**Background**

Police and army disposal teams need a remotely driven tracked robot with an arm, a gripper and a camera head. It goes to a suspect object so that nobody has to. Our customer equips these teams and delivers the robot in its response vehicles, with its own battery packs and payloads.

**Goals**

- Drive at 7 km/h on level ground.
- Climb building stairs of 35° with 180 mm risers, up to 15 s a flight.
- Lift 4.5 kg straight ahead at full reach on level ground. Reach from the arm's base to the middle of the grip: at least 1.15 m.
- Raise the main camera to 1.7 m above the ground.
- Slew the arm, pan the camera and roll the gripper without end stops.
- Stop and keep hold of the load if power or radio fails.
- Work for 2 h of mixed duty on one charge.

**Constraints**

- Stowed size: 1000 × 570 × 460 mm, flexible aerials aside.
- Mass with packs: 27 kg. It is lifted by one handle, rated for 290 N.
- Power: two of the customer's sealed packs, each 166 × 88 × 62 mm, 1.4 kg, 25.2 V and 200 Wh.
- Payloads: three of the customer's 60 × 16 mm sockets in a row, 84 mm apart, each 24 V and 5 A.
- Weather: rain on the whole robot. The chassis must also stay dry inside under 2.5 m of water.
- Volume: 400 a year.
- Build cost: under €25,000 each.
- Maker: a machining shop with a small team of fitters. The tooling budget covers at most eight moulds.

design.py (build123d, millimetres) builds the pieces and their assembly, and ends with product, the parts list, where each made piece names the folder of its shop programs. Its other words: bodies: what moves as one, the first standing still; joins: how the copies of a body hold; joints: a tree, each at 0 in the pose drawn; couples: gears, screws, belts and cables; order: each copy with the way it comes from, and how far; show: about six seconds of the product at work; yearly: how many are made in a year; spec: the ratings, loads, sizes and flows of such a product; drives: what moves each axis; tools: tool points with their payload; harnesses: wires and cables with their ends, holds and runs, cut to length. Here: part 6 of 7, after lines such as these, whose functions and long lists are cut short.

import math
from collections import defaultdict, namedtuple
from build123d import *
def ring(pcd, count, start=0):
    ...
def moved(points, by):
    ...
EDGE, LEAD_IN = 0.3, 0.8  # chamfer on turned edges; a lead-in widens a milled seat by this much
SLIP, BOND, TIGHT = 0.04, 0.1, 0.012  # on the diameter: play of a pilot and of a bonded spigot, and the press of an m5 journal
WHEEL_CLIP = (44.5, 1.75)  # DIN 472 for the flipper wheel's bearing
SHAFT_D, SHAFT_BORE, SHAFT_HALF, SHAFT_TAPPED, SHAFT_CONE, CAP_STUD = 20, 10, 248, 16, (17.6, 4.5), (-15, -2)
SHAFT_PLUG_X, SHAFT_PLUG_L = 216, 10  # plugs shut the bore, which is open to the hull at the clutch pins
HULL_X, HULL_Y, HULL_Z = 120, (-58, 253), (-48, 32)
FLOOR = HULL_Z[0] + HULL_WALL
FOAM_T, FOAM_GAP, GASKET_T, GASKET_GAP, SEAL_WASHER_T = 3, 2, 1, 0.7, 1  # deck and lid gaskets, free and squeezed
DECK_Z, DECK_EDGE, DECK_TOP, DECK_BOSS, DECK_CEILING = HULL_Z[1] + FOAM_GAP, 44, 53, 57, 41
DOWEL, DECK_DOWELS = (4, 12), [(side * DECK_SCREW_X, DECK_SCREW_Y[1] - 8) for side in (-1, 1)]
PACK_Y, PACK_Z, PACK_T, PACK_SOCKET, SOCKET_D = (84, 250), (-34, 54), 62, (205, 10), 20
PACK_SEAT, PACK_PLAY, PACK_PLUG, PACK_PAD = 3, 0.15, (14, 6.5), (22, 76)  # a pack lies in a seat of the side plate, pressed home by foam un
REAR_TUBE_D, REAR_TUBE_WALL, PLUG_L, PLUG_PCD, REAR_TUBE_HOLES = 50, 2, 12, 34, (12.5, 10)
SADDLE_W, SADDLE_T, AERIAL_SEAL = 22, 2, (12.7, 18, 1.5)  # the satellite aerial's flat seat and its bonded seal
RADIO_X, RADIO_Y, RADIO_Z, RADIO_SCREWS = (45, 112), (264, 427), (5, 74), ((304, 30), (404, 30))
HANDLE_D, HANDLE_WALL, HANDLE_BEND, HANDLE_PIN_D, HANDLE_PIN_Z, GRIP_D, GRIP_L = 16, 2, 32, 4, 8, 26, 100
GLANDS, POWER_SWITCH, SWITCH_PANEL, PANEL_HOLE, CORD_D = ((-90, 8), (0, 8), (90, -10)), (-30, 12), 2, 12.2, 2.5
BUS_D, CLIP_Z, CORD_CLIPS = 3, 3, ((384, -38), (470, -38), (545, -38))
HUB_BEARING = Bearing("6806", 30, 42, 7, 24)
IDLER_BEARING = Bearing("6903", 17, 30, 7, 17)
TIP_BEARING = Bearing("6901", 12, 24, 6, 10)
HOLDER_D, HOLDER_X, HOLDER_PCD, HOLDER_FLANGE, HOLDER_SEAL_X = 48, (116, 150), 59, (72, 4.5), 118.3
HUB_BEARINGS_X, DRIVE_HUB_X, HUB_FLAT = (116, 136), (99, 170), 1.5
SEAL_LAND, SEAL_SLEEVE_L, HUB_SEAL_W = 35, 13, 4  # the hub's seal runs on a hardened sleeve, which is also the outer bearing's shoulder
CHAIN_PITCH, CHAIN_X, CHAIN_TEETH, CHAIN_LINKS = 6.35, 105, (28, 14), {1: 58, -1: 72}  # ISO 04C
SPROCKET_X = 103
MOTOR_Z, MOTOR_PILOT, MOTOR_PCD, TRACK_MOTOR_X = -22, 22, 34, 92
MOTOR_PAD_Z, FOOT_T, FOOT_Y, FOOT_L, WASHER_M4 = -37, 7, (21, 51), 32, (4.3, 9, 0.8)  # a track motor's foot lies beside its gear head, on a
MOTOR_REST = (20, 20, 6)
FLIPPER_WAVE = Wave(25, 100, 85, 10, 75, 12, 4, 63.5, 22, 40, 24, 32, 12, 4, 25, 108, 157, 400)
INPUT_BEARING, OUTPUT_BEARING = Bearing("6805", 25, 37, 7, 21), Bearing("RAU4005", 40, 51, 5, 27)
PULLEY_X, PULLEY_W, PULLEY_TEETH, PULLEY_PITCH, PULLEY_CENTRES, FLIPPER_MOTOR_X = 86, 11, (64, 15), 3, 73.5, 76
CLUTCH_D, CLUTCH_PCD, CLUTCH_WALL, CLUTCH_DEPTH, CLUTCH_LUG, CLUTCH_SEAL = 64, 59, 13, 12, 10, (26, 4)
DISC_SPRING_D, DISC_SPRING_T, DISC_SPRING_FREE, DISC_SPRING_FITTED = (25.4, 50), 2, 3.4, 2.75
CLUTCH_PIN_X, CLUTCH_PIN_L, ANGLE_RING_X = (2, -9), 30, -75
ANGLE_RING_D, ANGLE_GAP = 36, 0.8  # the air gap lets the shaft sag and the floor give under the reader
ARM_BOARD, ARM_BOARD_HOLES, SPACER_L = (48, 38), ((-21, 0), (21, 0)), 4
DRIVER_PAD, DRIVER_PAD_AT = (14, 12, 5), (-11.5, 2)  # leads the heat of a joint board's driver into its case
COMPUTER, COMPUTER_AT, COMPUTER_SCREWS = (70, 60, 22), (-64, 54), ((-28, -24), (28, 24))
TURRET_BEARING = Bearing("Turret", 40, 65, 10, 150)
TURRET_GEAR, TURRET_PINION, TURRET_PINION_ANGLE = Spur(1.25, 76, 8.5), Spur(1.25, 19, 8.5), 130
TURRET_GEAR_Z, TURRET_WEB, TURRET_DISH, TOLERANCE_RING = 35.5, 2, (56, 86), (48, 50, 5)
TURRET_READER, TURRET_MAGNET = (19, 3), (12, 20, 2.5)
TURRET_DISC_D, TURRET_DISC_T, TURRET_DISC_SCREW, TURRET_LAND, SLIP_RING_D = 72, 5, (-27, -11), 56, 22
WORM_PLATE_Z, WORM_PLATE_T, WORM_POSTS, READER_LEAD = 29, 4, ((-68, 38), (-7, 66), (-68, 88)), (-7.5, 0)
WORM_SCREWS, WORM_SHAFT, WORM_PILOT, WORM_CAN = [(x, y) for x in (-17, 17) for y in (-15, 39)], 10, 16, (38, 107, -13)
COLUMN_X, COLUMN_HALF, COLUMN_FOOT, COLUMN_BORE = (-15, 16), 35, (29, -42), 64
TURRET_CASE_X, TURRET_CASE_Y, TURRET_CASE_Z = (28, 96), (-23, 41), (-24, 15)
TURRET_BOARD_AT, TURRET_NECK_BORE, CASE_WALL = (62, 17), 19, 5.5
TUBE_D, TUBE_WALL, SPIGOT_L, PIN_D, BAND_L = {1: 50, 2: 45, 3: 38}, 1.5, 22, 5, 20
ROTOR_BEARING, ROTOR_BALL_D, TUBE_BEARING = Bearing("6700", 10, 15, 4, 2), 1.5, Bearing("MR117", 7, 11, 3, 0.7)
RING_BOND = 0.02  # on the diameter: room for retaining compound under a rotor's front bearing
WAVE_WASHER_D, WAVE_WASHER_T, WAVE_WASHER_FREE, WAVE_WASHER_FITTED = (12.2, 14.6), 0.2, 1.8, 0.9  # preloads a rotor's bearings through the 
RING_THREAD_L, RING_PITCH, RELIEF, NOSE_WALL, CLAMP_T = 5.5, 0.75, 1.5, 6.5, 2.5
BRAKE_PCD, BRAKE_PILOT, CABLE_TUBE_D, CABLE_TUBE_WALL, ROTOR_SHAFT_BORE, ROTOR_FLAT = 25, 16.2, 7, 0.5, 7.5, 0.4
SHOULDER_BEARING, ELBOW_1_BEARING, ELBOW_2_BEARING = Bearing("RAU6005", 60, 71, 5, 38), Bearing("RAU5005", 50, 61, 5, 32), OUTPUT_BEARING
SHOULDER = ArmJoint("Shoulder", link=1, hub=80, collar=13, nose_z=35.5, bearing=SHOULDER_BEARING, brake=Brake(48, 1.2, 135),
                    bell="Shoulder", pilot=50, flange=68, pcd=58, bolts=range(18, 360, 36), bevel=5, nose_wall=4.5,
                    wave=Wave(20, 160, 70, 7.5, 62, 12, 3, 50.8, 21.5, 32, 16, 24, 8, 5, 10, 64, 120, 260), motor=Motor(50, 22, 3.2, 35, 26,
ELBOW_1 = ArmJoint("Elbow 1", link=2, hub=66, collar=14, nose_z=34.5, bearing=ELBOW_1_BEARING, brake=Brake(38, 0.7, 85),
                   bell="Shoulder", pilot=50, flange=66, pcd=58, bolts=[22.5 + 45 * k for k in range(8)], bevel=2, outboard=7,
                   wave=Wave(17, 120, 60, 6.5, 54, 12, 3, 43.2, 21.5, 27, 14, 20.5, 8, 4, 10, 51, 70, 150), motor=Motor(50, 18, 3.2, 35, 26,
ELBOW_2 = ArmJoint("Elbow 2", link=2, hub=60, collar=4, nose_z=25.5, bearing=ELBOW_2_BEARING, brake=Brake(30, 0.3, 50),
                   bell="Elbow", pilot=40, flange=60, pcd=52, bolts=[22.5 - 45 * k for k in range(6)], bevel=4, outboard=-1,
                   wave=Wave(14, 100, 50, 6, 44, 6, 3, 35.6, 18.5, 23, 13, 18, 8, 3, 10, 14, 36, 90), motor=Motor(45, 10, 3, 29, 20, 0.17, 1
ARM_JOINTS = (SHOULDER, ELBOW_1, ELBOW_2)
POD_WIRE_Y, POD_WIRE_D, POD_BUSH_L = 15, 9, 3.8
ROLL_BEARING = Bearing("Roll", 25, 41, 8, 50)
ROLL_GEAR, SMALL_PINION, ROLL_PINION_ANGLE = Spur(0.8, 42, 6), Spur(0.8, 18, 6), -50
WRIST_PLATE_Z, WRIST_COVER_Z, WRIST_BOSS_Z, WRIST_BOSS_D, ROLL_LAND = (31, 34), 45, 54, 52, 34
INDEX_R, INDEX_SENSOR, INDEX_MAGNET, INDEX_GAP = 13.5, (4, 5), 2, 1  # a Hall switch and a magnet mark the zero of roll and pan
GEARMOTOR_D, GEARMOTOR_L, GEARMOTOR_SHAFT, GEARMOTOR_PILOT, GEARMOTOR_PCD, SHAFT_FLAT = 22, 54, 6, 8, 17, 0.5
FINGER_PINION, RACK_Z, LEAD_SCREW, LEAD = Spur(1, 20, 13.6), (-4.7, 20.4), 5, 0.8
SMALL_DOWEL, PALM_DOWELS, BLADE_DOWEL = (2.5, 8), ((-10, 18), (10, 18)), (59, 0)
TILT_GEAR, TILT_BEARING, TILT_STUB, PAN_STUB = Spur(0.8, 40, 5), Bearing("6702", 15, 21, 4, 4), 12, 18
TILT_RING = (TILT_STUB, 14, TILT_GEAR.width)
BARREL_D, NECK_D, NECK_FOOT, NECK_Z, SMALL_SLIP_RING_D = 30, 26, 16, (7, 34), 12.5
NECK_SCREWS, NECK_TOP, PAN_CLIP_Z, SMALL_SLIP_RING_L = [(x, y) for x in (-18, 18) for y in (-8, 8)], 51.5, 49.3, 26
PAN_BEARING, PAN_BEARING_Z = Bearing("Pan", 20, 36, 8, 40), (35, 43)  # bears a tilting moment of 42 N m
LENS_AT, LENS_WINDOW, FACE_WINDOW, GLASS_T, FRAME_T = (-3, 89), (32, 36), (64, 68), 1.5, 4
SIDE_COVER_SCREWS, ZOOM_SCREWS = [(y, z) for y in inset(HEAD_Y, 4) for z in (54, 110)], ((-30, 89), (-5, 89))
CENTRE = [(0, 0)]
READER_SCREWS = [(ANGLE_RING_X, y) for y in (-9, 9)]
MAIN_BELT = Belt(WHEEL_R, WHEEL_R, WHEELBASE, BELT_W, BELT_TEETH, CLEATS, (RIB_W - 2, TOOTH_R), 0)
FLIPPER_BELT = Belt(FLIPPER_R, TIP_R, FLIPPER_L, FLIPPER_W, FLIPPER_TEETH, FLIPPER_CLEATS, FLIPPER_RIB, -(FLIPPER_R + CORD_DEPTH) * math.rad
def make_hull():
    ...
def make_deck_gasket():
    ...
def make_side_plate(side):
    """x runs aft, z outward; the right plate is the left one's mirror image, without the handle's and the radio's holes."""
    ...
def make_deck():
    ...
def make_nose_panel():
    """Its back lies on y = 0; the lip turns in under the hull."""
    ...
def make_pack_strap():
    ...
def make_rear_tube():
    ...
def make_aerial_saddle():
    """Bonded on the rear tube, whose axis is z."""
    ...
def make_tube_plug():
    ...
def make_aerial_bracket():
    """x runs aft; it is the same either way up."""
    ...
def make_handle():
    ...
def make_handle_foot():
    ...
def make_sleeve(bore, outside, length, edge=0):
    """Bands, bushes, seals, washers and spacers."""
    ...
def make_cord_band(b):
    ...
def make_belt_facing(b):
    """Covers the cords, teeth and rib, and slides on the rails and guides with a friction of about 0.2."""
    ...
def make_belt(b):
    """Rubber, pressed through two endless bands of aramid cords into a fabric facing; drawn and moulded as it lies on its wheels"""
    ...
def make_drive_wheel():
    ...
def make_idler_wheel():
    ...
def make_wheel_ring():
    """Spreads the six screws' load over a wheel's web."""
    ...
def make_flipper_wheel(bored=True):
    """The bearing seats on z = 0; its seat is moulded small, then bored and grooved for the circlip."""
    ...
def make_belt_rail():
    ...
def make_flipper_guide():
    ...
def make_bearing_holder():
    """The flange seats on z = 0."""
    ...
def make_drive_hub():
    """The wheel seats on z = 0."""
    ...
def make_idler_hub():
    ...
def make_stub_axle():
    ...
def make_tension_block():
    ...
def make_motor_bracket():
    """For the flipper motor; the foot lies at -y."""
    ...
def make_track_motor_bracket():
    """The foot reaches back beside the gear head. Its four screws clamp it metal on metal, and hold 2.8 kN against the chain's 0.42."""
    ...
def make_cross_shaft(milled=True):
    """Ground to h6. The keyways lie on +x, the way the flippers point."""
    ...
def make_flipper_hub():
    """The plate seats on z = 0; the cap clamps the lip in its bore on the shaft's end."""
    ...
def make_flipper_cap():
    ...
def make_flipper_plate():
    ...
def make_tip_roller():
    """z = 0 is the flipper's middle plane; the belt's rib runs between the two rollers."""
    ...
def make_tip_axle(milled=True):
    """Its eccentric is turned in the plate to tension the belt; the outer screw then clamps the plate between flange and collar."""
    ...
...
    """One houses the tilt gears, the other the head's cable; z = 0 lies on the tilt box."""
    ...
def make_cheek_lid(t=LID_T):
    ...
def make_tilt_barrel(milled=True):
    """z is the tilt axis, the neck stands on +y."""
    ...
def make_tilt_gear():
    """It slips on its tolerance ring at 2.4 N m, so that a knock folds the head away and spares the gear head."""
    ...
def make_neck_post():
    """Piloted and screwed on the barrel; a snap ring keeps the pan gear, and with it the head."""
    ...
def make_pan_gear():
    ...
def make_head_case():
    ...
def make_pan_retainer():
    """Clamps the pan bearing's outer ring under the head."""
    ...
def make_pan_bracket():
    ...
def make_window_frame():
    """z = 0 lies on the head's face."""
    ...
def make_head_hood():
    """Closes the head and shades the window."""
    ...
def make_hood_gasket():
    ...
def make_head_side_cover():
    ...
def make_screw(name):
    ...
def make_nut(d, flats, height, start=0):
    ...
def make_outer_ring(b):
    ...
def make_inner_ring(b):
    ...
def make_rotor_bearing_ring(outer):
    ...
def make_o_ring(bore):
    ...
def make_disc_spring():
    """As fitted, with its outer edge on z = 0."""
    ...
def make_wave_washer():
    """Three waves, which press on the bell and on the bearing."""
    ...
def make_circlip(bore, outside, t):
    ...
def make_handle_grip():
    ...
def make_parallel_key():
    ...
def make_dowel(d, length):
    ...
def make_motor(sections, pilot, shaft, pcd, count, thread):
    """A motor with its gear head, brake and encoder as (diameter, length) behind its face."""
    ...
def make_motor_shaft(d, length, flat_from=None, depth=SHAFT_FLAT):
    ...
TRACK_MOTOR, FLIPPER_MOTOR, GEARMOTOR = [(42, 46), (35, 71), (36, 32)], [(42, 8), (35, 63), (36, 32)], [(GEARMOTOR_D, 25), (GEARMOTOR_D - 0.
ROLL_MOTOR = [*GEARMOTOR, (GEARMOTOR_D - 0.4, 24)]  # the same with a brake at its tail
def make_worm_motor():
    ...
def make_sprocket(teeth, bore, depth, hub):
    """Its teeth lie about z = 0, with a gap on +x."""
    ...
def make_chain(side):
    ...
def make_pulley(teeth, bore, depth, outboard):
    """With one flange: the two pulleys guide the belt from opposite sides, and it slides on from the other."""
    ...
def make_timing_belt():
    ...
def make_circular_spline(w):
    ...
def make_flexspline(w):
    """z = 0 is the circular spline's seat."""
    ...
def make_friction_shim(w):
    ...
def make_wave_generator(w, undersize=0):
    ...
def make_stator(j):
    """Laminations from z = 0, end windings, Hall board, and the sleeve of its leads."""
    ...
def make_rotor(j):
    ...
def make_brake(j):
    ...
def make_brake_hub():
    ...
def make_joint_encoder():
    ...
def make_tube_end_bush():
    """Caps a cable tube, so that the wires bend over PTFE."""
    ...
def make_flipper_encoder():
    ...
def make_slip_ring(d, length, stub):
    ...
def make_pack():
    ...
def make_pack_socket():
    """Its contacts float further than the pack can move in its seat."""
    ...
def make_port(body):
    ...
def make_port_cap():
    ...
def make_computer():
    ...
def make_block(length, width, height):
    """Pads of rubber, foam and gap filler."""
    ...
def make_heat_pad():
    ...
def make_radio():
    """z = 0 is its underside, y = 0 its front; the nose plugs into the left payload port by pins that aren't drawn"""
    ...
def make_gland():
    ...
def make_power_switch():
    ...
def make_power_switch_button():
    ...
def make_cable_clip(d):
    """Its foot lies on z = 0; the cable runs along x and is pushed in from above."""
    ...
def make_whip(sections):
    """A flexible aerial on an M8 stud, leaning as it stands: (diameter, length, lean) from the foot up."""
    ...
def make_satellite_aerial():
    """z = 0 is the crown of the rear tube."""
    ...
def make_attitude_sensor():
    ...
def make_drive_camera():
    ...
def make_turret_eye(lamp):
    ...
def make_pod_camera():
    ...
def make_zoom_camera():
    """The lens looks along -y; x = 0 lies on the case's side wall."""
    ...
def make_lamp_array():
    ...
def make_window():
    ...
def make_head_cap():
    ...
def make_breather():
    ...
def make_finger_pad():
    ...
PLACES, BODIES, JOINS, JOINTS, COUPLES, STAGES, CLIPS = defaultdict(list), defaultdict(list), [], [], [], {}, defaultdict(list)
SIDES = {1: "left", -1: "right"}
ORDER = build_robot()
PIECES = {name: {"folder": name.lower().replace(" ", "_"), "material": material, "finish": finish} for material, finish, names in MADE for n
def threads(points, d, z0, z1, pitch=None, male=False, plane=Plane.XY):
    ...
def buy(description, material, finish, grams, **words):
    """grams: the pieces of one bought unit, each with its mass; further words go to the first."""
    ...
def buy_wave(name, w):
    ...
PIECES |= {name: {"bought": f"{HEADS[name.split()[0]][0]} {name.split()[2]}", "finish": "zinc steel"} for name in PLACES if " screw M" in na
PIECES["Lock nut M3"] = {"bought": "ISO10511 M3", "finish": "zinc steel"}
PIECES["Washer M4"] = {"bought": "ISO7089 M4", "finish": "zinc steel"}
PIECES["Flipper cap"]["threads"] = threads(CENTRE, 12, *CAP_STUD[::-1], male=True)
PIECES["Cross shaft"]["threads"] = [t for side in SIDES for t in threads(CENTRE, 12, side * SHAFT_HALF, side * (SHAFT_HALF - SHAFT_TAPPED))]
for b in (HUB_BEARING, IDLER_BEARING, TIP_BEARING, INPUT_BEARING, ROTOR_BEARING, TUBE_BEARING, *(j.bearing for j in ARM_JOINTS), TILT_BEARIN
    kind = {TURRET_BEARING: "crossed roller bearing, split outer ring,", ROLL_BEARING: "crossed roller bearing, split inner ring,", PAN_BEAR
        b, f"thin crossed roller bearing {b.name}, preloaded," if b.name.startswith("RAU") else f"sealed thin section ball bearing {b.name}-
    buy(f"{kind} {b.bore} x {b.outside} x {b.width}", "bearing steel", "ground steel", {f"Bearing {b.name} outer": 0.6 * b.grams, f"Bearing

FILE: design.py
for j in ARM_JOINTS:
    m = j.motor
    PIECES[f"{j.name} hub"]["threads"] = threads(CENTRE, j.thread, j.collar, j.thread_z, RING_PITCH)
    PIECES[f"{j.name} seal ring"]["threads"] = threads(CENTRE, j.thread, j.thread_z, j.collar + RELIEF, RING_PITCH, male=True)
    buy_wave(j.name, j.wave)
    buy(f"frameless torque motor {m.outside} x {m.stack}, bore {m.bore}, {m.torque} N m at {m.amps} A, 24 V, Hall sensors", "laminated silicon steel", "copper", {f"{j.name} stator": 0.72 * m.grams, f"{j.name} rotor": 0.28 * m.grams})
    PIECES[f"{j.name} rotor"]["finish"] = "nickel"
    buy(f"slim spring-applied holding brake {j.brake.torque} N m, 24 V 5 W, bore 10, {j.brake.outside} x 13", "steel", "zinc steel", {f"{j.name} brake": j.brake.grams, f"{j.name} brake hub": 7})
    PIECES[f"{j.name} O ring"] = {"bought": f"ORING {j.seal - 2.5:g}x1.5"}
for name, bore in (("Turret", TURRET_LAND), ("Roll", ROLL_LAND), ("Holder", HOLDER_D)):
    PIECES[f"{name} O ring"] = {"bought": f"ORING {bore - 2.5:g}x1.5"}
for link, d in TUBE_D.items():
    buy(f"solid parallel pin ISO 2338 {PIN_D} m6 x {d}", "stainless steel 304", "stainless steel", {f"Link {link} pin": round(0.155 * d, 1)})
    buy(f"self-fusing sealing tape {BAND_L} mm, two turns on {d} mm", "rubber", "#33363c rubber", {f"Link {link} band": 3})
buy_wave("Flipper", FLIPPER_WAVE)
buy("absolute magnetic encoder 30 x 5, bore 7, 14 bit PWM, 5 V", "plastic", "black plastic", {"Joint encoder": 5, "Joint encoder ring": 2})
buy("absolute magnetic encoder ring and reader 48, bore 20, air gap 0.8, 14 bit PWM, 5 V", "plastic", "black plastic", {"Flipper encoder": 25, "Flipper encoder ring": 30},
    threads=threads([(y, 0) for _, y in READER_SCREWS], 4, -FLOOR, -FLOOR - 9, plane=Plane.XZ))
buy("coreless DC planetary gear motor 24 V 150 W, 16 to 1, 530 rpm, 2.3 N m at 7 A, with open-collector encoder, thermistor and spring-applied brake", "steel", "blackened steel", {"Track motor": 690, "Track motor shaft": 30}, threads=threads(ring(MOTOR_PCD, 4), 3, 0, -7))
buy("coreless DC motor 24 V 90 W, 7100 rpm, 0.105 N m, with open-collector encoder and spring-applied brake 0.4 N m", "steel", "blackened steel", {"Flipper motor": 420, "Flipper motor shaft": 8}, threads=threads(ring(MOTOR_PCD, 4), 3, 0, -7))
buy("worm gear motor 24 V 60 W, 30 rpm, 7.5 N m, 15 N m peak, 67 x 46, shaft 10 mm, with encoder", "aluminium", "zinc steel", {"Turret motor": 535, "Turret motor shaft": 15}, threads=threads(WORM_SCREWS, 4, 0, -7))
buy("planetary gear motor 22 mm, 24 V, 30 rpm, 1.8 N m, with open-collector encoder", "steel", "steel", {"Gear motor": 108, "Gear motor shaft": 5}, threads=threads(ring(GEARMOTOR_PCD, 2), 3, 0, -7))
buy("planetary gear motor 22 mm with lead screw M5 and thrust bearing, 24 V, 150 rpm, 0.6 N m, with encoder", "steel", "steel", {"Grip motor": 108, "Lead screw": 10}, threads=threads(ring(GEARMOTOR_PCD, 2), 3, 0, -7))
PIECES["Lead screw"]["threads"] = threads(CENTRE, LEAD_SCREW, 20, 57, male=True)
buy("planetary gear motor 22 mm, 24 V, 30 rpm, 1.8 N m, with open-collector encoder and spring-applied brake 24 V 3 W that holds 1.8 N m at the shaft", "steel", "steel", {"Roll motor": 148, "Roll motor shaft": 5}, threads=threads(ring(GEARMOTOR_PCD, 2), 3, 0, -7))
buy("sprocket 04C-1, 28 teeth, bore 30 with flat", "steel", "blackened steel", {"Hub sprocket": 62})
buy("sprocket 04C-1, 14 teeth, bore 12 with flat", "steel", "blackened steel", {"Motor sprocket": 22})
for side, links in CHAIN_LINKS.items():
    buy(f"roller chain 04C-1, simplex, {links} pitches", "steel", "steel", {f"{SIDES[side].title()} chain": round(0.88 * links)})
buy("timing pulley HTD 3M, 64 teeth, for 9 mm, one flange, bore 25 with flat", "aluminium", "aluminium", {"Input pulley": 68})
buy("timing pulley HTD 3M, 15 teeth, for 9 mm, one flange, bore 6 with flat", "aluminium", "aluminium", {"Motor pulley": 4})
buy("timing belt HTD 273-3M-9", "rubber", "black rubber", {"Timing belt": 6})
buy("inner clutch plate 53 x 39 x 1.2, dry sintered bronze on both faces, 24 teeth of module 1.25", "sintered bronze", "bronze", {"Clutch lining": 12})
buy(f"disc spring DIN 2093 B, 50 x 25.4 x 2, {DISC_SPRING_FREE} high when free, 3300 N at {DISC_SPRING_FITTED}", "spring steel", "blackened steel", {"Disc spring": 23})
buy("shaft seal 20 x 26 x 4 NBR", "rubber NBR", "black rubber", {"Clutch seal": 2})
buy(f"wave spring washer for bearing 6700, 14.6 x 12.2 x 0.2, {WAVE_WASHER_FREE} high when free, 18 N at {WAVE_WASHER_FITTED}", "spring steel", "bright steel", {"Wave washer": 0.1}, flexible=True)
buy("heavy coiled spring pin ISO 8748 6 x 30", "spring steel", "blackened steel", {"Clutch pin": 5})
buy("bonded seal M4, 4.5 x 7 x 1, nitrile", "steel", "zinc steel", {"Sealing washer": 0.2})
buy("bonded seal M12, 12.7 x 18 x 1.5, nitrile", "steel", "zinc steel", {"Aerial seal": 1.2})
buy("bonded sealing washer 4.3 x 16 x 1, EPDM", "stainless steel", "stainless steel", {"Slot washer": 1})
buy("self-adhesive rubber pad 20 x 20 x 6, 40 Shore A", "rubber", "black rubber", {"Motor rest": 3})
buy("parallel pin ISO 2338 4 m6 x 12", "stainless steel 304", "stainless steel", {"Dowel": 1.2})
buy("parallel pin ISO 2338 2.5 m6 x 8", "stainless steel 304", "stainless steel", {"Small dowel": 0.3})
buy("tolerance ring 48 x 50 x 5, slips at 45 N m", "stainless spring steel", "stainless steel", {"Tolerance ring": 2.5})
buy("tolerance ring 12 x 14 x 5, slips at 2.4 N m", "stainless spring steel", "stainless steel", {"Tilt tolerance ring": 0.4})
buy("spiral retaining ring for shaft 40", "spring steel", "blackened steel", {"Drum snap ring": 2}, flexible=True)
buy("spiral retaining ring for shaft 18", "spring steel", "blackened steel", {"Pan snap ring": 0.7}, flexible=True)
buy("internal circlip DIN 472 42 x 1.75", "stainless spring steel", "stainless steel", {"Wheel circlip": 5}, flexible=True)
buy("large washer 6.4 x 18 x 1.6", "stainless steel", "stainless steel", {"Tip washer": 2.8})
buy("support washer 12 x 15 x 1.5", "steel", "steel", {"Tip spacer": 0.7})
buy("endless open-weave aramid cord band 28 x 0.8 x 1510, 5 kN", "fabric", "#77787d rubber", {"Main cord band": 24})
buy("endless open-weave aramid cord band 15 x 0.8 x 887, 2.5 kN", "fabric", "#77787d rubber", {"Flipper cord band": 7.5})
buy("endless nylon stretch fabric sleeve 0.5 mm, PTFE treated, for a belt 76 x 1510", "fabric", "#77787d rubber", {"Main belt facing": 68})
buy("endless nylon stretch fabric sleeve 0.5 mm, PTFE treated, for a belt 50 x 887", "fabric", "#77787d rubber", {"Flipper belt facing": 30})
buy("soft thermal gap pad 2.5 mm, 3 W/m K", "silicone", "#8a8fa0 rubber", {"Heat pad": 9})
buy("soft thermal gap pad 14 x 12 x 5, 3 W/m K", "silicone", "#8a8fa0 rubber", {"Driver pad": 2.5})
buy("sealing rubber grommet 10 mm for 2.5 mm cable, bore 2.2 when free, IP68", "rubber", "black rubber", {"Cord grommet": 0.4})
buy("push-in rubber blanking cap 22 x 6", "rubber", "black rubber", {"Head cap": 2})
buy("membrane breather M5, IP68", "plastic", "black plastic", {"Breather": 0.6}, threads=threads(CENTRE, 5, 0, -5, male=True))
buy("Hall switch 4 x 5, 5 V, potted, with leads", "plastic", "black plastic", {"Index switch": 0.3})
buy("neodymium magnet 2 x 2", "neodymium", "nickel", {"Index magnet": 0.05})
buy("absolute magnetic encoder, ring reader 19 x 3, 14 bit PWM, 5 V", "plastic", "black plastic", {"Turret encoder": 2})
buy("coded magnet ring 12 x 20 x 2.5", "ferrite", "black plastic", {"Turret encoder ring": 2.5})
buy("PTFE end bush for 7 mm tube", "plastic", "white plastic", {"Tube end bush": 0.2})
buy("nylon bush 17 x 19 x 17.5", "plastic", "white plastic", {"Turret cable bush": 1})

buy("nylon bush 7 x 9 x 3.8", "plastic", "white plastic", {"Pod cable bush": 0.1})
buy("nylon bush 10 x 12 x 5.5", "plastic", "white plastic", {"Tilt cable bush": 0.2})
buy("shaft seal 35 x 42 x 4 NBR, with dust lip", "rubber NBR", "black rubber", {"Hub seal": 3})
buy("seal running ring IR 30 x 35 x 13, 60 HRC, plunge ground, corrosion protected", "bearing steel", "ground steel", {"Seal sleeve": 25})
buy("shaft seal 20 x 28 x 4 NBR", "rubber NBR", "black rubber", {"Shaft seal": 2})
buy("push-in sealing plug for a 10 mm bore, 10.5 x 10 when free, NBR", "rubber NBR", "black rubber", {"Shaft plug": 1})
buy("wrapped bush 20 x 23 x 15, PTFE lined", "bronze", "bronze", {"Shaft bush": 11})
buy("external circlip DIN 471 30 x 1.5", "spring steel", "blackened steel", {"Hub circlip": 3}, flexible=True)
buy("parallel key DIN 6885 A 6 x 6 x 32", "steel", "steel", {"Parallel key": 9})
buy("large washer 6.4 x 20 x 1.6", "stainless steel", "stainless steel", {"Washer M6": 3})
buy(f"spring pin ISO 8752 {HANDLE_PIN_D} x 24", "stainless spring steel", "stainless steel", {"Handle pin": 2})
buy("foam grip 16 x 26 x 100, closed end", "foam", "#55565a rubber", {"Handle grip": 8})
buy("aluminium spacer 4.3 x 8 x 8", "aluminium", "aluminium", {"Plate spacer": 1})
buy("aluminium spacer 2.2 x 4 x 4", "aluminium", "aluminium", {"Board spacer": 0.1})
for name, d in (("Bus clip", BUS_D), ("Cord clip", CORD_D)):
    buy(f"self-adhesive nylon cable clip for {d} mm", "plastic", "black plastic", {name: 0.2})
buy("push-in rubber bumper, domed, 11 x 7", "rubber", "black rubber", {"Finger pad": 0.7})
buy("capsule slip ring 22 mm, 4 x 5 A and 4 x 2 A", "plastic", "black plastic", {"Turret slip ring": 18, "Turret slip ring stator": 5})
buy("capsule slip ring 12.5 mm, 18 x 1.5 A", "plastic", "black plastic", {"Pan slip ring": 8, "Pan slip ring rotor": 2})
buy("lithium-ion battery pack 25.2 V 8 Ah 200 Wh 20 A, sealed, with protection and thermistor", "plastic", "#33363a plastic", {"Battery pack": 1400})
buy("sealed bulkhead battery socket M20 x 1 with face seals, 2 floating poles, 30 A", "plastic", "black plastic", {"Pack socket": 12, "Pack socket nut": 2},
    threads=threads(CENTRE, SOCKET_D, 0, -12, 1, male=True))
PIECES["Pack socket nut"]["threads"] = threads(CENTRE, SOCKET_D, 0, 4, 1)
buy("sealed payload socket 60 x 16, 24 V 5 A with CAN and Ethernet", "plastic", "black plastic", {"Payload port": 14})
buy("push-in sealing cap for payload socket 60 x 16", "rubber", "black rubber", {"Port cap": 1.2})
buy("blanking cover for payload socket 60 x 16", "plastic", "black plastic", {"Side port cover": 4})
buy("embedded computer module 9 to 36 V 12 W with 2.4 GHz radio, CAN, three Ethernet ports and two video digitisers", "aluminium", "blackened steel", {"Computer": 170}, threads=threads(COMPUTER_SCREWS, 4, 0, 9))
buy("sealed 4.9 GHz radio payload 24 V 8 W, Ethernet", "aluminium", "#ddd3d6 paint", {"Radio payload": 650},
    threads=threads(moved(RADIO_SCREWS, (-RADIO_Y[0], -RADIO_Z[0])), 4, HULL_X - sum(RADIO_X) / 2, HULL_X - sum(RADIO_X) / 2 - 12, plane=Plane.YZ))
buy("cable gland M12 x 1.5 with reducing insert, cable 2 to 5 mm, nylon, IP68", "plastic", "black plastic", {"Cable gland": 4, "Gland nut": 1}, threads=threads(CENTRE, 12, 0, -8, 1.5, male=True))
buy("panel push button 12 mm, latching, flush, 2 A, IP68, with panel seal", "stainless steel 304", "stainless steel", {"Power switch": 5, "Power switch button": 0.8, "Power switch nut": 1.1},
    threads=threads(CENTRE, 12, 0, -12, 0.75, male=True))
PIECES["Gland nut"]["threads"], PIECES["Power switch nut"]["threads"] = threads(CENTRE, 12, 0, 5, 1.5), threads(CENTRE, 12, -SWITCH_PANEL, -SWITCH_PANEL - 3, 0.75)
buy("flexible whip aerial 2.4 GHz, 260 mm, M8 stud", "plastic", "#b9b6b0 plastic", {"Short whip": 35}, threads=threads(CENTRE, 8, 0, -16, male=True))
buy("flexible whip aerial 4.9 GHz, 400 mm, M8 stud", "plastic", "#8d8783 plastic", {"Long whip": 55}, threads=threads(CENTRE, 8, 0, -16, male=True))
buy("satellite aerial 52 mm on a coaxial M12 stem", "plastic", "#55585e plastic", {"Satellite aerial": 45}, threads=threads(CENTRE, 12, 0, -12, 1, male=True))
buy("attitude sensor with compass and satellite receiver, 5 V, CAN", "plastic", "black plastic", {"Attitude sensor": 55}, threads=threads(CENTRE, 12, -22.7, -11.2, 1, plane=Plane.XZ))
buy("sealed wide-angle dome camera 25 mm, 5 V, M12 stem", "plastic", "black plastic", {"Drive camera": 18}, threads=threads(CENTRE, 12, 0, -7, 1.5, male=True))
buy("sealed bullet camera 22 mm, 5 V", "plastic", "#20282e plastic", {"Turret camera": 12})
buy("sealed LED lamp 22 mm, 5 V 0.7 W", "plastic", "#8f8672 plastic", {"Turret lamp": 8})
buy("sealed camera module with four LEDs 34 x 15, 5 V", "plastic", "#a08a80 plastic", {"Gripper camera": 12})
buy("zoom block camera 10x, 5 V 2.5 W", "plastic", "black plastic", {"Zoom camera": 130}, threads=threads(moved(ZOOM_SCREWS, (0, -LENS_AT[1])), 3, 0, -7, plane=Plane.YZ))
buy("white and infrared LED array 64 x 68, 5 V 2 W", "aluminium", "#c9c1c4 paint", {"Lamp array": 14})
buy("toughened glass 67 x 70 x 1.5", "glass", "clear", {"Window": 17})


def copies(piece, shape):
    return [place * shape for place in PLACES[piece]]


if __name__ == "__main__":
    assembly = Compound(children=[
        *copies("Hull", make_hull()),  # Hull
        *copies("Pack socket", make_pack_socket()),  # Pack socket
        *copies("Pack socket nut", make_nut(SOCKET_D, 24, 4)),  # Pack socket nut
        *copies("Cable gland", make_gland()),  # Cable gland
        *copies("Gland nut", make_nut(12, 18, 5)),  # Gland nut
        *copies("Rear tube", make_rear_tube()),  # Rear tube
        *copies("Attitude sensor", make_attitude_sensor()),  # Attitude sensor
        *copies("Cord grommet", make_sleeve(CORD_D + BOND, REAR_TUBE_HOLES[1], 4, EDGE)),  # Cord grommet
        *copies("Satellite aerial", make_satellite_aerial()),  # Satellite aerial
        *copies("Aerial saddle", make_aerial_saddle()),  # Aerial saddle
        *copies("Aerial seal", make_sleeve(*AERIAL_SEAL)),  # Aerial seal
        *copies("Tube plug", make_tube_plug()),  # Tube plug
        *copies("Left side plate", make_side_plate(1)),  # Left side plate
        *copies("Cord clip", make_cable_clip(CORD_D)),  # Cord clip
        *copies("Right side plate", make_side_plate(-1)),  # Right side plate
        *copies("Bearing holder", make_bearing_holder()),  # Bearing holder
        *copies("Bearing 6806 outer", make_outer_ring(HUB_BEARING)),  # Bearing 6806 outer
        *copies("Bearing 6806 inner", make_inner_ring(HUB_BEARING)),  # Bearing 6806 inner
        *copies("Holder O ring", make_o_ring(HOLDER_D - 2.5)),  # Holder O ring
        *copies("Hub seal", make_sleeve(SEAL_LAND, HUB_BEARING.outside, HUB_SEAL_W, EDGE)),  # Hub seal
        *copies("Seal sleeve", make_sleeve(HUB_BEARING.bore + SLIP, SEAL_LAND, SEAL_SLEEVE_L, LEAD_IN)),  # Seal sleeve
        *copies("Drive hub", make_drive_hub()),  # Drive hub
        *copies("Shaft bush", make_sleeve(SHAFT_D + SLIP, 23, 15, EDGE)),  # Shaft bush
        *copies("Shaft seal", make_sleeve(SHAFT_D, 28, 4, EDGE)),  # Shaft seal
        *copies("Shaft plug", make_dowel(SHAFT_BORE, SHAFT_PLUG_L)),  # Shaft plug
        *copies("Hub sprocket", make_sprocket(CHAIN_TEETH[0], HUB_BEARING.bore, HUB_FLAT, 38)),  # Hub sprocket
        *copies("Hub circlip", make_circlip(28.6, 35, 1.5)),  # Hub circlip
        *copies("Motor bracket", make_motor_bracket()),  # Motor bracket
        *copies("Track motor bracket", make_track_motor_bracket()),  # Track motor bracket
        *copies("Motor rest", make_block(*MOTOR_REST)),  # Motor rest
        *copies("Washer M4", make_sleeve(*WASHER_M4)),  # Washer M4
        *copies("Track motor", make_motor(TRACK_MOTOR, MOTOR_PILOT, 12, MOTOR_PCD, 4, 3)),  # Track motor
        *copies("Track motor shaft", make_motor_shaft(12, 23, SPROCKET_X - TRACK_MOTOR_X, 1)),  # Track motor shaft
        *copies("Motor sprocket", make_sprocket(CHAIN_TEETH[1], 12, 1, 20)),  # Motor sprocket
        *copies("Sealing washer", make_sleeve(4.5, 7, SEAL_WASHER_T)),  # Sealing washer
        *copies("Dowel", make_dowel(*DOWEL)),  # Dowel
        *copies("Slot washer", make_sleeve(4.3, 16, SEAL_WASHER_T)),  # Slot washer
        *copies("Left chain", make_chain(1)),  # Left chain
        *copies("Right chain", make_chain(-1)),  # Right chain
        *copies("Gear bulkhead", make_gear_bulkhead()),  # Gear bulkhead
        *copies("Bearing 6805 outer", make_outer_ring(INPUT_BEARING)),  # Bearing 6805 outer
        *copies("Bearing 6805 inner", make_inner_ring(INPUT_BEARING)),  # Bearing 6805 inner
        *copies("Input sleeve", make_input_sleeve()),  # Input sleeve
        *copies("Input pulley", make_pulley(PULLEY_TEETH[0], INPUT_BEARING.bore, ROTOR_FLAT, outboard=True)),  # Input pulley
        *copies("Flipper wave generator", make_wave_generator(FLIPPER_WAVE)),  # Flipper wave generator
        *copies("Flipper circular spline", make_circular_spline(FLIPPER_WAVE)),  # Flipper circular spline
        *copies("Gear housing", make_gear_housing()),  # Gear housing
        *copies("Output retainer", make_output_retainer()),  # Output retainer
        *copies("Clutch drum", make_clutch_drum()),  # Clutch drum
        *copies("Drum snap ring", make_circlip(OUTPUT_BEARING.bore - 1.4, OUTPUT_BEARING.bore + 3, 1)),  # Drum snap ring
        *copies("Flipper friction shim", make_friction_shim(FLIPPER_WAVE)),  # Flipper friction shim
        *copies("Flipper flexspline", make_flexspline(FLIPPER_WAVE)),  # Flipper flexspline
        *copies("Clutch lining", make_clutch_lining()),  # Clutch lining
        *copies("Clutch hub", make_clutch_hub()),  # Clutch hub
        *copies("Clutch plate", make_clutch_plate()),  # Clutch plate
        *copies("Clutch seal", make_sleeve(SHAFT_D, *CLUTCH_SEAL, EDGE)),  # Clutch seal
        *copies("Pressure plate", make_pressure_plate()),  # Pressure plate
        *copies("Disc spring", make_disc_spring()),  # Disc spring
        *copies("Spring cap", make_spring_cap()),  # Spring cap
        *copies("Flipper motor", make_motor(FLIPPER_MOTOR, MOTOR_PILOT, 6, MOTOR_PCD, 4, 3)),  # Flipper motor
        *copies("Flipper motor shaft", make_motor_shaft(6, 21, PULLEY_X - FLIPPER_MOTOR_X)),  # Flipper motor shaft
        *copies("Motor pulley", make_pulley(PULLEY_TEETH[1], 6, SHAFT_FLAT, outboard=False)),  # Motor pulley
        *copies("Timing belt", make_timing_belt()),  # Timing belt
        *copies("Flipper encoder", make_flipper_encoder()),  # Flipper encoder
        *copies("Flipper encoder ring", make_sleeve(SHAFT_D + BOND, ANGLE_RING_D, 12)),  # Flipper encoder ring
        *copies("Cross shaft", make_cross_shaft()),  # Cross shaft
        *copies("Clutch pin", make_sleeve(3, 6, CLUTCH_PIN_L, EDGE)),  # Clutch pin
        *copies("Heat pad", make_heat_pad()),  # Heat pad
        *copies("Main board", make_main_board()),  # Main board
        *copies("Power switch", make_power_switch()),  # Power switch
        *copies("Power switch button", make_power_switch_button()),  # Power switch button
        *copies("Power switch nut", make_nut(12.08, 14, -3, -SWITCH_PANEL)),  # Power switch nut
        *copies("Computer", make_computer()),  # Computer
        *copies("Aerial bracket", make_aerial_bracket()),  # Aerial bracket
        *copies("Short whip", make_whip([(8, 245, 8)])),  # Short whip
        *copies("Long whip", make_whip([(11, 210, 2), (7, 180, 11)])),  # Long whip
        *copies("Deck gasket", make_deck_gasket()),  # Deck gasket
        *copies("Deck", make_deck()),  # Deck
        *copies("Drive camera", make_drive_camera()),  # Drive camera
        *copies("Payload port", make_port(DECK_EDGE - DECK_Z)),  # Payload port
        *copies("Port cap", make_port_cap()),  # Port cap
        *copies("Bearing Turret outer", make_outer_ring(TURRET_BEARING)),  # Bearing Turret outer
        *copies("Bearing Turret inner", make_inner_ring(TURRET_BEARING)),  # Bearing Turret inner
        *copies("Bearing retainer", make_bearing_retainer()),  # Bearing retainer
        *copies("Turret spindle", make_turret_spindle()),  # Turret spindle
        *copies("Turret O ring", make_o_ring(TURRET_LAND - 2.5)),  # Turret O ring
        *copies("Turret slip ring", make_slip_ring(SLIP_RING_D, 19.5, 8)),  # Turret slip ring
        *copies("Turret slip ring stator", make_dowel(8, 29.7)),  # Turret slip ring stator
        *copies("Shoulder spindle", make_spindle(SHOULDER)),  # Shoulder spindle
        *copies("Bearing 6700 outer", make_rotor_bearing_ring(outer=True)),  # Bearing 6700 outer
        *copies("Bearing 6700 inner", make_rotor_bearing_ring(outer=False)),  # Bearing 6700 inner
        *copies("Wave washer", make_wave_washer()),  # Wave washer
        *copies("Shoulder stator", make_stator(SHOULDER)),  # Shoulder stator
        *copies("Shoulder rotor shaft", make_rotor_shaft(SHOULDER)),  # Shoulder rotor shaft
        *copies("Shoulder rotor", make_rotor(SHOULDER)),  # Shoulder rotor
        *copies("Shoulder end bell", make_end_bell(SHOULDER)),  # Shoulder end bell
        *copies("Shoulder O ring", make_o_ring(SHOULDER.seal - 2.5)),  # Shoulder O ring
        *copies("Shoulder seal ring", make_seal_ring(SHOULDER)),  # Shoulder seal ring
        *copies("Bearing RAU6005 outer", make_outer_ring(SHOULDER_BEARING)),  # Bearing RAU6005 outer
        *copies("Bearing RAU6005 inner", make_inner_ring(SHOULDER_BEARING)),  # Bearing RAU6005 inner
        *copies("Shoulder clamp ring", make_clamp_ring(SHOULDER)),  # Shoulder clamp ring
        *copies("Shoulder hub", make_hub(SHOULDER)),  # Shoulder hub
        *copies("Shoulder friction shim", make_friction_shim(SHOULDER.wave)),  # Shoulder friction shim
        *copies("Shoulder flexspline", make_flexspline(SHOULDER.wave)),  # Shoulder flexspline
        *copies("Shoulder circular spline", make_circular_spline(SHOULDER.wave)),  # Shoulder circular spline
        *copies("Shoulder wave generator", make_wave_generator(SHOULDER.wave, RING_BOND)),  # Shoulder wave generator
        *copies("Shoulder brake", make_brake(SHOULDER)),  # Shoulder brake
        *copies("Shoulder brake hub", make_brake_hub()),  # Shoulder brake hub
        *copies("Shoulder tube disc", make_tube_disc(SHOULDER)),  # Shoulder tube disc
        *copies("Shoulder cable tube", make_cable_tube(SHOULDER)),  # Shoulder cable tube
        *copies("Tube end bush", make_tube_end_bush()),  # Tube end bush
        *copies("Bearing MR117 outer", make_outer_ring(TUBE_BEARING)),  # Bearing MR117 outer
        *copies("Bearing MR117 inner", make_inner_ring(TUBE_BEARING)),  # Bearing MR117 inner
        *copies("Bus clip", make_cable_clip(BUS_D)),  # Bus clip
        *copies("Joint encoder", make_joint_encoder()),  # Joint encoder
        *copies("Joint encoder ring", make_sleeve(CABLE_TUBE_D + SLIP, 14, 3)),  # Joint encoder ring
        *copies("Elbow case", make_elbow_case()),  # Elbow case
        *copies("Board spacer", make_sleeve(2.2, 4, SPACER_L)),  # Board spacer
        *copies("Driver pad", make_block(*DRIVER_PAD)),  # Driver pad
        *copies("Joint board", make_arm_board()),  # Joint board
        *copies("Link 1 tube", make_link_tube(1)),  # Link 1 tube
        *copies("Link 1 band", make_sleeve(TUBE_D[1] + SLIP, TUBE_D[1] + 1.6, BAND_L)),  # Link 1 band
        *copies("Link 1 pin", make_dowel(PIN_D, TUBE_D[1] - 0.4)),  # Link 1 pin
        *copies("Elbow 1 spindle", make_spindle(ELBOW_1)),  # Elbow 1 spindle
        *copies("Elbow 1 stator", make_stator(ELBOW_1)),  # Elbow 1 stator
        *copies("Elbow 1 rotor shaft", make_rotor_shaft(ELBOW_1)),  # Elbow 1 rotor shaft
        *copies("Elbow 1 rotor", make_rotor(ELBOW_1)),  # Elbow 1 rotor
        *copies("Elbow 1 O ring", make_o_ring(ELBOW_1.seal - 2.5)),  # Elbow 1 O ring
        *copies("Elbow end bell", make_end_bell(ELBOW_2)),  # Elbow end bell
        *copies("Elbow 1 seal ring", make_seal_ring(ELBOW_1)),  # Elbow 1 seal ring
        *copies("Bearing RAU5005 outer", make_outer_ring(ELBOW_1_BEARING)),  # Bearing RAU5005 outer
        *copies("Bearing RAU5005 inner", make_inner_ring(ELBOW_1_BEARING)),  # Bearing RAU5005 inner
        *copies("Elbow 1 clamp ring", make_clamp_ring(ELBOW_1)),  # Elbow 1 clamp ring
        *copies("Elbow 1 hub", make_hub(ELBOW_1)),  # Elbow 1 hub
        *copies("Elbow 1 friction shim", make_friction_shim(ELBOW_1.wave)),  # Elbow 1 friction shim
        *copies("Elbow 1 flexspline", make_flexspline(ELBOW_1.wave)),  # Elbow 1 flexspline
        *copies("Elbow 1 circular spline", make_circular_spline(ELBOW_1.wave)),  # Elbow 1 circular spline
        *copies("Elbow 1 wave generator", make_wave_generator(ELBOW_1.wave, RING_BOND)),  # Elbow 1 wave generator
        *copies("Elbow 1 brake", make_brake(ELBOW_1)),  # Elbow 1 brake
        *copies("Elbow 1 brake hub", make_brake_hub()),  # Elbow 1 brake hub
        *copies("Elbow 1 tube disc", make_tube_disc(ELBOW_1)),  # Elbow 1 tube disc
        *copies("Elbow 1 cable tube", make_cable_tube(ELBOW_1)),  # Elbow 1 cable tube
        *copies("Elbow 2 spindle", make_spindle(ELBOW_2)),  # Elbow 2 spindle
        *copies("Elbow 2 stator", make_stator(ELBOW_2)),  # Elbow 2 stator
        *copies("Elbow 2 rotor shaft", make_rotor_shaft(ELBOW_2)),  # Elbow 2 rotor shaft
        *copies("Elbow 2 rotor", make_rotor(ELBOW_2)),  # Elbow 2 rotor
        *copies("Elbow 2 O ring", make_o_ring(ELBOW_2.seal - 2.5)),  # Elbow 2 O ring
        *copies("Elbow 2 seal ring", make_seal_ring(ELBOW_2)),  # Elbow 2 seal ring
        *copies("Bearing RAU4005 outer", make_outer_ring(ELBOW_2_BEARING)),  # Bearing RAU4005 outer
        *copies("Bearing RAU4005 inner", make_inner_ring(ELBOW_2_BEARING)),  # Bearing RAU4005 inner
        *copies("Elbow 2 clamp ring", make_clamp_ring(ELBOW_2)),  # Elbow 2 clamp ring
        *copies("Elbow 2 hub", make_hub(ELBOW_2)),  # Elbow 2 hub
        *copies("Elbow 2 friction shim", make_friction_shim(ELBOW_2.wave)),  # Elbow 2 friction shim
        *copies("Elbow 2 flexspline", make_flexspline(ELBOW_2.wave)),  # Elbow 2 flexspline
        *copies("Elbow 2 circular spline", make_circular_spline(ELBOW_2.wave)),  # Elbow 2 circular spline
        *copies("Elbow 2 wave generator", make_wave_generator(ELBOW_2.wave, RING_BOND)),  # Elbow 2 wave generator
        *copies("Elbow 2 brake", make_brake(ELBOW_2)),  # Elbow 2 brake
        *copies("Elbow 2 brake hub", make_brake_hub()),  # Elbow 2 brake hub
        *copies("Elbow 2 tube disc", make_tube_disc(ELBOW_2)),  # Elbow 2 tube disc
        *copies("Elbow 2 cable tube", make_cable_tube(ELBOW_2)),  # Elbow 2 cable tube
        *copies("Link 2 tube", make_link_tube(2)),  # Link 2 tube
        *copies("Link 2 band", make_sleeve(TUBE_D[2] + SLIP, TUBE_D[2] + 1.6, BAND_L)),  # Link 2 band
        *copies("Link 2 pin", make_dowel(PIN_D, TUBE_D[2] - 0.4)),  # Link 2 pin
        *copies("Gripper housing", make_gripper_housing()),  # Gripper housing
        *copies("Pod cable bush", make_sleeve(POD_WIRE_D - 2, POD_WIRE_D - BOND, POD_BUSH_L, EDGE)),  # Pod cable bush
        *copies("Wrist board", make_arm_board()),  # Wrist board
        *copies("Tilt barrel", make_tilt_barrel()),  # Tilt barrel
        *copies("Neck post", make_neck_post()),  # Neck post
        *copies("Pan slip ring", make_slip_ring(SMALL_SLIP_RING_D, SMALL_SLIP_RING_L, 5)),  # Pan slip ring
        *copies("Pan slip ring rotor", make_dowel(5, 22)),  # Pan slip ring rotor
        *copies("Head case", make_head_case()),  # Head case
        *copies("Bearing Pan outer", make_outer_ring(PAN_BEARING)),  # Bearing Pan outer
        *copies("Bearing Pan inner", make_inner_ring(PAN_BEARING)),  # Bearing Pan inner
        *copies("Pan retainer", make_pan_retainer()),  # Pan retainer
        *copies("Lamp array", make_lamp_array()),  # Lamp array
        *copies("Zoom camera", make_zoom_camera()),  # Zoom camera
        *copies("Window", make_window()),  # Window
        *copies("Window frame", make_window_frame()),  # Window frame
        *copies("Pan gear", make_pan_gear()),  # Pan gear
        *copies("Index magnet", make_dowel(INDEX_MAGNET, INDEX_MAGNET)),  # Index magnet
        *copies("Pan snap ring", make_circlip(PAN_STUB - 1, PAN_STUB + 3, 1)),  # Pan snap ring
        *copies("Pan bracket", make_pan_bracket()),  # Pan bracket
        *copies("Index switch", make_dowel(*INDEX_SENSOR)),  # Index switch
        *copies("Gear motor", make_motor(GEARMOTOR, GEARMOTOR_PILOT, GEARMOTOR_SHAFT, GEARMOTOR_PCD, 2, 3)),  # Gear motor
        *copies("Gear motor shaft", make_motor_shaft(GEARMOTOR_SHAFT, 10.6, 4)),  # Gear motor shaft
        *copies("Small pinion", make_pinion(SMALL_PINION, GEARMOTOR_SHAFT)),  # Small pinion
        *copies("Hood gasket", make_hood_gasket()),  # Hood gasket
        *copies("Head hood", make_head_hood()),  # Head hood
        *copies("Head side cover", make_head_side_cover()),  # Head side cover
        *copies("Head cap", make_head_cap()),  # Head cap
        *copies("Tilt box", make_tilt_box()),  # Tilt box
        *copies("Tilt plate", make_tilt_plate()),  # Tilt plate
        *copies("Breather", make_breather()),  # Breather
        *copies("Tilt cable bush", make_sleeve(10, 12 - BOND, CASE_WALL, EDGE)),  # Tilt cable bush
        *copies("Head board", make_arm_board()),  # Head board
        *copies("Tilt cheek", make_tilt_cheek()),  # Tilt cheek
        *copies("Bearing 6702 outer", make_outer_ring(TILT_BEARING)),  # Bearing 6702 outer
        *copies("Bearing 6702 inner", make_inner_ring(TILT_BEARING)),  # Bearing 6702 inner

        *copies("Tilt gear", make_tilt_gear()),  # Tilt gear
        *copies("Tilt tolerance ring", make_tolerance_ring(*TILT_RING)),  # Tilt tolerance ring
        *copies("Tilt pinion", make_pinion(TILT_GEAR, GEARMOTOR_SHAFT)),  # Tilt pinion
        *copies("Cheek lid gasket", make_cheek_lid(GASKET_T)),  # Cheek lid gasket
        *copies("Cheek lid", make_cheek_lid()),  # Cheek lid
        *copies("Link 3 tube", make_link_tube(3)),  # Link 3 tube
        *copies("Link 3 band", make_sleeve(TUBE_D[3] + SLIP, TUBE_D[3] + 1.6, BAND_L)),  # Link 3 band
        *copies("Link 3 pin", make_dowel(PIN_D, TUBE_D[3] - 0.4)),  # Link 3 pin
        *copies("Tilt lid gasket", make_tilt_lid(GASKET_T)),  # Tilt lid gasket
        *copies("Tilt lid", make_tilt_lid()),  # Tilt lid
        *copies("Turret column", make_turret_column()),  # Turret column
        *copies("Turret case", make_turret_case()),  # Turret case
        *copies("Turret camera", make_turret_eye(lamp=False)),  # Turret camera
        *copies("Turret lamp", make_turret_eye(lamp=True)),  # Turret lamp
        *copies("Turret bezel", make_turret_bezel()),  # Turret bezel
        *copies("Turret neck", make_turret_neck()),  # Turret neck
        *copies("Turret cable bush", make_sleeve(TURRET_NECK_BORE - 2, TURRET_NECK_BORE - BOND, TURRET_CASE_X[0] + CASE_WALL - COLUMN_X[1], EDGE)),  # Turret cable bush
        *copies("Shoulder cover", make_hub_cover(SHOULDER)),  # Shoulder cover
        *copies("Palm", make_palm()),  # Palm
        *copies("Small dowel", make_dowel(*SMALL_DOWEL)),  # Small dowel
        *copies("Rack", make_rack()),  # Rack
        *copies("Finger pinion", make_finger_pinion()),  # Finger pinion
        *copies("Palm lid", make_palm_lid()),  # Palm lid
        *copies("Finger root", make_finger_root()),  # Finger root
        *copies("Finger blade", make_finger_blade()),  # Finger blade
        *copies("Finger pad", make_finger_pad()),  # Finger pad
        *copies("Finger pin", make_finger_pin()),  # Finger pin
        *copies("Wrist cover", make_wrist_cover()),  # Wrist cover
        *copies("Bearing Roll outer", make_outer_ring(ROLL_BEARING)),  # Bearing Roll outer
        *copies("Bearing Roll inner", make_inner_ring(ROLL_BEARING)),  # Bearing Roll inner
        *copies("Roll spindle", make_roll_spindle()),  # Roll spindle
        *copies("Roll O ring", make_o_ring(ROLL_LAND - 2.5)),  # Roll O ring
        *copies("Roll gear", make_roll_gear()),  # Roll gear
        *copies("Wrist plate", make_wrist_plate()),  # Wrist plate
        *copies("Grip motor", make_motor(GEARMOTOR, GEARMOTOR_PILOT, LEAD_SCREW, GEARMOTOR_PCD, 2, 3)),  # Grip motor
        *copies("Lead screw", make_motor_shaft(LEAD_SCREW, 57)),  # Lead screw
        *copies("Roll motor", make_motor(ROLL_MOTOR, GEARMOTOR_PILOT, GEARMOTOR_SHAFT, GEARMOTOR_PCD, 2, 3)),  # Roll motor
        *copies("Roll motor shaft", make_motor_shaft(GEARMOTOR_SHAFT, 10.6, 4)),  # Roll motor shaft
        *copies("Gripper hatch gasket", make_gripper_hatch(GASKET_T)),  # Gripper hatch gasket
        *copies("Gripper hatch", make_gripper_hatch()),  # Gripper hatch
        *copies("Camera pod", make_camera_pod()),  # Camera pod
        *copies("Gripper camera", make_pod_camera()),  # Gripper camera
        *copies("Elbow 1 cover", make_hub_cover(ELBOW_1)),  # Elbow 1 cover
        *copies("Elbow 2 cover", make_hub_cover(ELBOW_2)),  # Elbow 2 cover
        *copies("Elbow lid gasket", make_elbow_lid(GASKET_T)),  # Elbow lid gasket
        *copies("Elbow lid", make_elbow_lid()),  # Elbow lid
        *copies("Gripper lid gasket", make_gripper_lid(GASKET_T)),  # Gripper lid gasket
        *copies("Gripper lid", make_gripper_lid()),  # Gripper lid
        *copies("Turret hub", make_turret_hub()),  # Turret hub
        *copies("Tolerance ring", make_tolerance_ring(*TOLERANCE_RING)),  # Tolerance ring
        *copies("Turret gear", make_turret_gear()),  # Turret gear
        *copies("Turret encoder ring", make_sleeve(*TURRET_MAGNET)),  # Turret encoder ring
        *copies("Turret lid gasket", make_turret_lid(GASKET_T)),  # Turret lid gasket
        *copies("Turret lid", make_turret_lid()),  # Turret lid
        *copies("Worm plate", make_worm_plate()),  # Worm plate
        *copies("Turret encoder", make_sleeve(8.2, *TURRET_READER)),  # Turret encoder
        *copies("Turret motor", make_worm_motor()),  # Turret motor
        *copies("Turret motor shaft", make_motor_shaft(WORM_SHAFT, 15, TURRET_GEAR_Z - WORM_PLATE_Z, 1)),  # Turret motor shaft
        *copies("Turret pinion", make_pinion(TURRET_PINION, WORM_SHAFT, 1)),  # Turret pinion
        *copies("Plate spacer", make_sleeve(4.3, 8, DECK_CEILING - WORM_PLATE_Z - WORM_PLATE_T)),  # Plate spacer
        *copies("Nose panel", make_nose_panel()),  # Nose panel
        *copies("Radio payload", make_radio()),  # Radio payload
        *copies("Handle foot", make_handle_foot()),  # Handle foot
        *copies("Handle", make_handle()),  # Handle
        *copies("Handle pin", make_sleeve(2.4, HANDLE_PIN_D, 23.8)),  # Handle pin
        *copies("Handle grip", make_handle_grip()),  # Handle grip
        *copies("Battery pack", make_pack()),  # Battery pack
        *copies("Pack strap", make_pack_strap()),  # Pack strap
        *copies("Pack pad", make_block(*PACK_PAD, FOAM_T)),  # Pack pad
        *copies("Side port cover", make_port(0)),  # Side port cover
        *copies("Belt rail", make_belt_rail()),  # Belt rail
        *copies("Stub axle", make_stub_axle()),  # Stub axle
        *copies("Tension block", make_tension_block()),  # Tension block
        *copies("Idler hub", make_idler_hub()),  # Idler hub
        *copies("Bearing 6903 outer", make_outer_ring(IDLER_BEARING)),  # Bearing 6903 outer
        *copies("Bearing 6903 inner", make_inner_ring(IDLER_BEARING)),  # Bearing 6903 inner
        *copies("Idler wheel", make_idler_wheel()),  # Idler wheel
        *copies("Wheel ring", make_wheel_ring()),  # Wheel ring
        *copies("Washer M6", make_sleeve(6.4, 20, 1.6)),  # Washer M6
        *copies("Drive wheel", make_drive_wheel()),  # Drive wheel
        *copies("Main belt", make_belt(MAIN_BELT)),  # Main belt
        *copies("Main cord band", make_cord_band(MAIN_BELT)),  # Main cord band
        *copies("Main belt facing", make_belt_facing(MAIN_BELT)),  # Main belt facing
        *copies("Flipper plate", make_flipper_plate()),  # Flipper plate
        *copies("Flipper hub", make_flipper_hub()),  # Flipper hub
        *copies("Flipper guide", make_flipper_guide()),  # Flipper guide
        *copies("Lock nut M3", make_nut(3, 5.5, 4)),  # Lock nut M3
        *copies("Tip axle", make_tip_axle()),  # Tip axle
        *copies("Tip collar", make_tip_collar()),  # Tip collar
        *copies("Tip roller", make_tip_roller()),  # Tip roller
        *copies("Tip washer", make_sleeve(6.4, 18, 1.6)),  # Tip washer
        *copies("Tip spacer", make_sleeve(TIP_BEARING.bore + BOND, 15, 1.5)),  # Tip spacer
        *copies("Bearing 6901 outer", make_outer_ring(TIP_BEARING)),  # Bearing 6901 outer
        *copies("Bearing 6901 inner", make_inner_ring(TIP_BEARING)),  # Bearing 6901 inner
        *copies("Flipper wheel", make_flipper_wheel()),  # Flipper wheel
        *copies("Wheel circlip", make_circlip(38.5, *WHEEL_CLIP)),  # Wheel circlip
        *copies("Parallel key", make_parallel_key()),  # Parallel key
        *copies("Flipper cap", make_flipper_cap()),  # Flipper cap
        *copies("Flipper belt", make_belt(FLIPPER_BELT)),  # Flipper belt
        *copies("Flipper cord band", make_cord_band(FLIPPER_BELT)),  # Flipper cord band
        *copies("Flipper belt facing", make_belt_facing(FLIPPER_BELT)),  # Flipper belt facing
        *copies("Sunk screw M4x16", make_screw("Sunk screw M4x16")),  # Sunk screw M4x16
        *copies("Sunk screw M4x10", make_screw("Sunk screw M4x10")),  # Sunk screw M4x10
        *copies("Sunk screw M3x14", make_screw("Sunk screw M3x14")),  # Sunk screw M3x14
        *copies("Button screw M4x12", make_screw("Button screw M4x12")),  # Button screw M4x12
        *copies("Cap screw M4x10", make_screw("Cap screw M4x10")),  # Cap screw M4x10
        *copies("Cap screw M4x14", make_screw("Cap screw M4x14")),  # Cap screw M4x14
        *copies("Button screw M4x10", make_screw("Button screw M4x10")),  # Button screw M4x10
        *copies("Cap screw M3x6", make_screw("Cap screw M3x6")),  # Cap screw M3x6
        *copies("Cap screw M4x20", make_screw("Cap screw M4x20")),  # Cap screw M4x20
        *copies("Sunk screw M3x10", make_screw("Sunk screw M3x10")),  # Sunk screw M3x10
        *copies("Cap screw M3x8", make_screw("Cap screw M3x8")),  # Cap screw M3x8
        *copies("Cap screw M3x14", make_screw("Cap screw M3x14")),  # Cap screw M3x14
        *copies("Cap screw M2x20", make_screw("Cap screw M2x20")),  # Cap screw M2x20
        *copies("Cap screw M2x8", make_screw("Cap screw M2x8")),  # Cap screw M2x8
        *copies("Button screw M3x8", make_screw("Button screw M3x8")),  # Button screw M3x8
        *copies("Sunk screw M3x8", make_screw("Sunk screw M3x8")),  # Sunk screw M3x8
        *copies("Button screw M3x12", make_screw("Button screw M3x12")),  # Button screw M3x12
        *copies("Cap screw M2.5x8", make_screw("Cap screw M2.5x8")),  # Cap screw M2.5x8
        *copies("Cap screw M2.5x6", make_screw("Cap screw M2.5x6")),  # Cap screw M2.5x6
        *copies("Cap screw M3x10", make_screw("Cap screw M3x10")),  # Cap screw M3x10
        *copies("Button screw M2.5x6", make_screw("Button screw M2.5x6")),  # Button screw M2.5x6
        *copies("Button screw M2.5x5", make_screw("Button screw M2.5x5")),  # Button screw M2.5x5
        *copies("Button screw M2.5x8", make_screw("Button screw M2.5x8")),  # Button screw M2.5x8
        *copies("Cap screw M2.5x10", make_screw("Cap screw M2.5x10")),  # Cap screw M2.5x10
        *copies("Cap screw M3x16", make_screw("Cap screw M3x16")),  # Cap screw M3x16
        *copies("Cap screw M2x4", make_screw("Cap screw M2x4")),  # Cap screw M2x4
        *copies("Sunk screw M3x16", make_screw("Sunk screw M3x16")),  # Sunk screw M3x16
        *copies("Cap screw M3x20", make_screw("Cap screw M3x20")),  # Cap screw M3x20
        *copies("Button screw M5x14", make_screw("Button screw M5x14")),  # Button screw M5x14
        *copies("Button screw M4x8", make_screw("Button screw M4x8")),  # Button screw M4x8
        *copies("Sunk screw M3x30", make_screw("Sunk screw M3x30")),  # Sunk screw M3x30
        *copies("Sunk screw M4x40", make_screw("Sunk screw M4x40")),  # Sunk screw M4x40
        *copies("Button screw M4x6", make_screw("Button screw M4x6")),  # Button screw M4x6
        *copies("Cap screw M5x12", make_screw("Cap screw M5x12")),  # Cap screw M5x12
        *copies("Cap screw M4x25", make_screw("Cap screw M4x25")),  # Cap screw M4x25
        *copies("Button screw M6x12", make_screw("Button screw M6x12")),  # Button screw M6x12
        *copies("Cap screw M5x16", make_screw("Cap screw M5x16")),  # Cap screw M5x16
        *copies("Button screw M4x18", make_screw("Button screw M4x18")),  # Button screw M4x18
        *copies("Sunk screw M3x12", make_screw("Sunk screw M3x12")),  # Sunk screw M3x12
        *copies("Button screw M4x16", make_screw("Button screw M4x16")),  # Button screw M4x16
    ])


def drive(joint, fixed, moving, rated, peak, speed, **words):
    return {"joint": joint, "by": [fixed, moving], "rated": rated, "peak": peak, "speed": speed, **words}


product = {
    "name": "Tracked bomb disposal robot",
    "yearly": 400,
    "pieces": PIECES,
    "bodies": BODIES,  # belts and chains run round, but are listed with the body that carries their wheels
    "joins": JOINS,  # outside flanges that have no gasket or O-ring are laid in sealant, which isn't listed; it also fills the column's cable way above the slip ring, where the leads' PTFE is etched so that it sticks
    "joints": JOINTS,
    "couples": COUPLES,
    # Stairs and the full load at full reach ask more than rated and less than peak; between moves, tracks, shoulder and elbows rest on their brakes.
    # The shoulder's motor gives 131 N m at its 7 A limit through a gear of 69 per cent; the full load at full reach takes 5.7 A.
    "drives": [
        drive("left track", "Track motor-1", "Track motor shaft-1", 4.4, 12, 1590, brake=True),
        drive("right track", "Track motor-2", "Track motor shaft-2", 4.4, 12, 1590, brake=True),
        drive("flippers", "Flipper motor-1", "Flipper motor shaft-1", 31, 127, 100, brake=True),
        drive("turret", "Turret motor-1", "Turret motor shaft-1", 28, 45, 45),
        drive("shoulder", "Shoulder stator-1", "Shoulder rotor-1", 64, 120, 45, brake=True),
        drive("elbow 1", "Elbow 1 stator-1", "Elbow 1 rotor-1", 51, 70, 60, brake=True),
        drive("elbow 2", "Elbow 2 stator-1", "Elbow 2 rotor-1", 13, 28, 90, brake=True),
        drive("gripper roll", "Roll motor-1", "Roll motor shaft-1", 4, 6, 75, brake=True),
        drive("fingers", "Grip motor-1", "Lead screw-1", 4, 8, 11, **{"with": "gripper roll"}),
        drive("head tilt", "Gear motor-2", "Gear motor shaft-2", 1.7, 2.4, 180),
        drive("head pan", "Gear motor-1", "Gear motor shaft-1", 4, 6, 75),
    ],
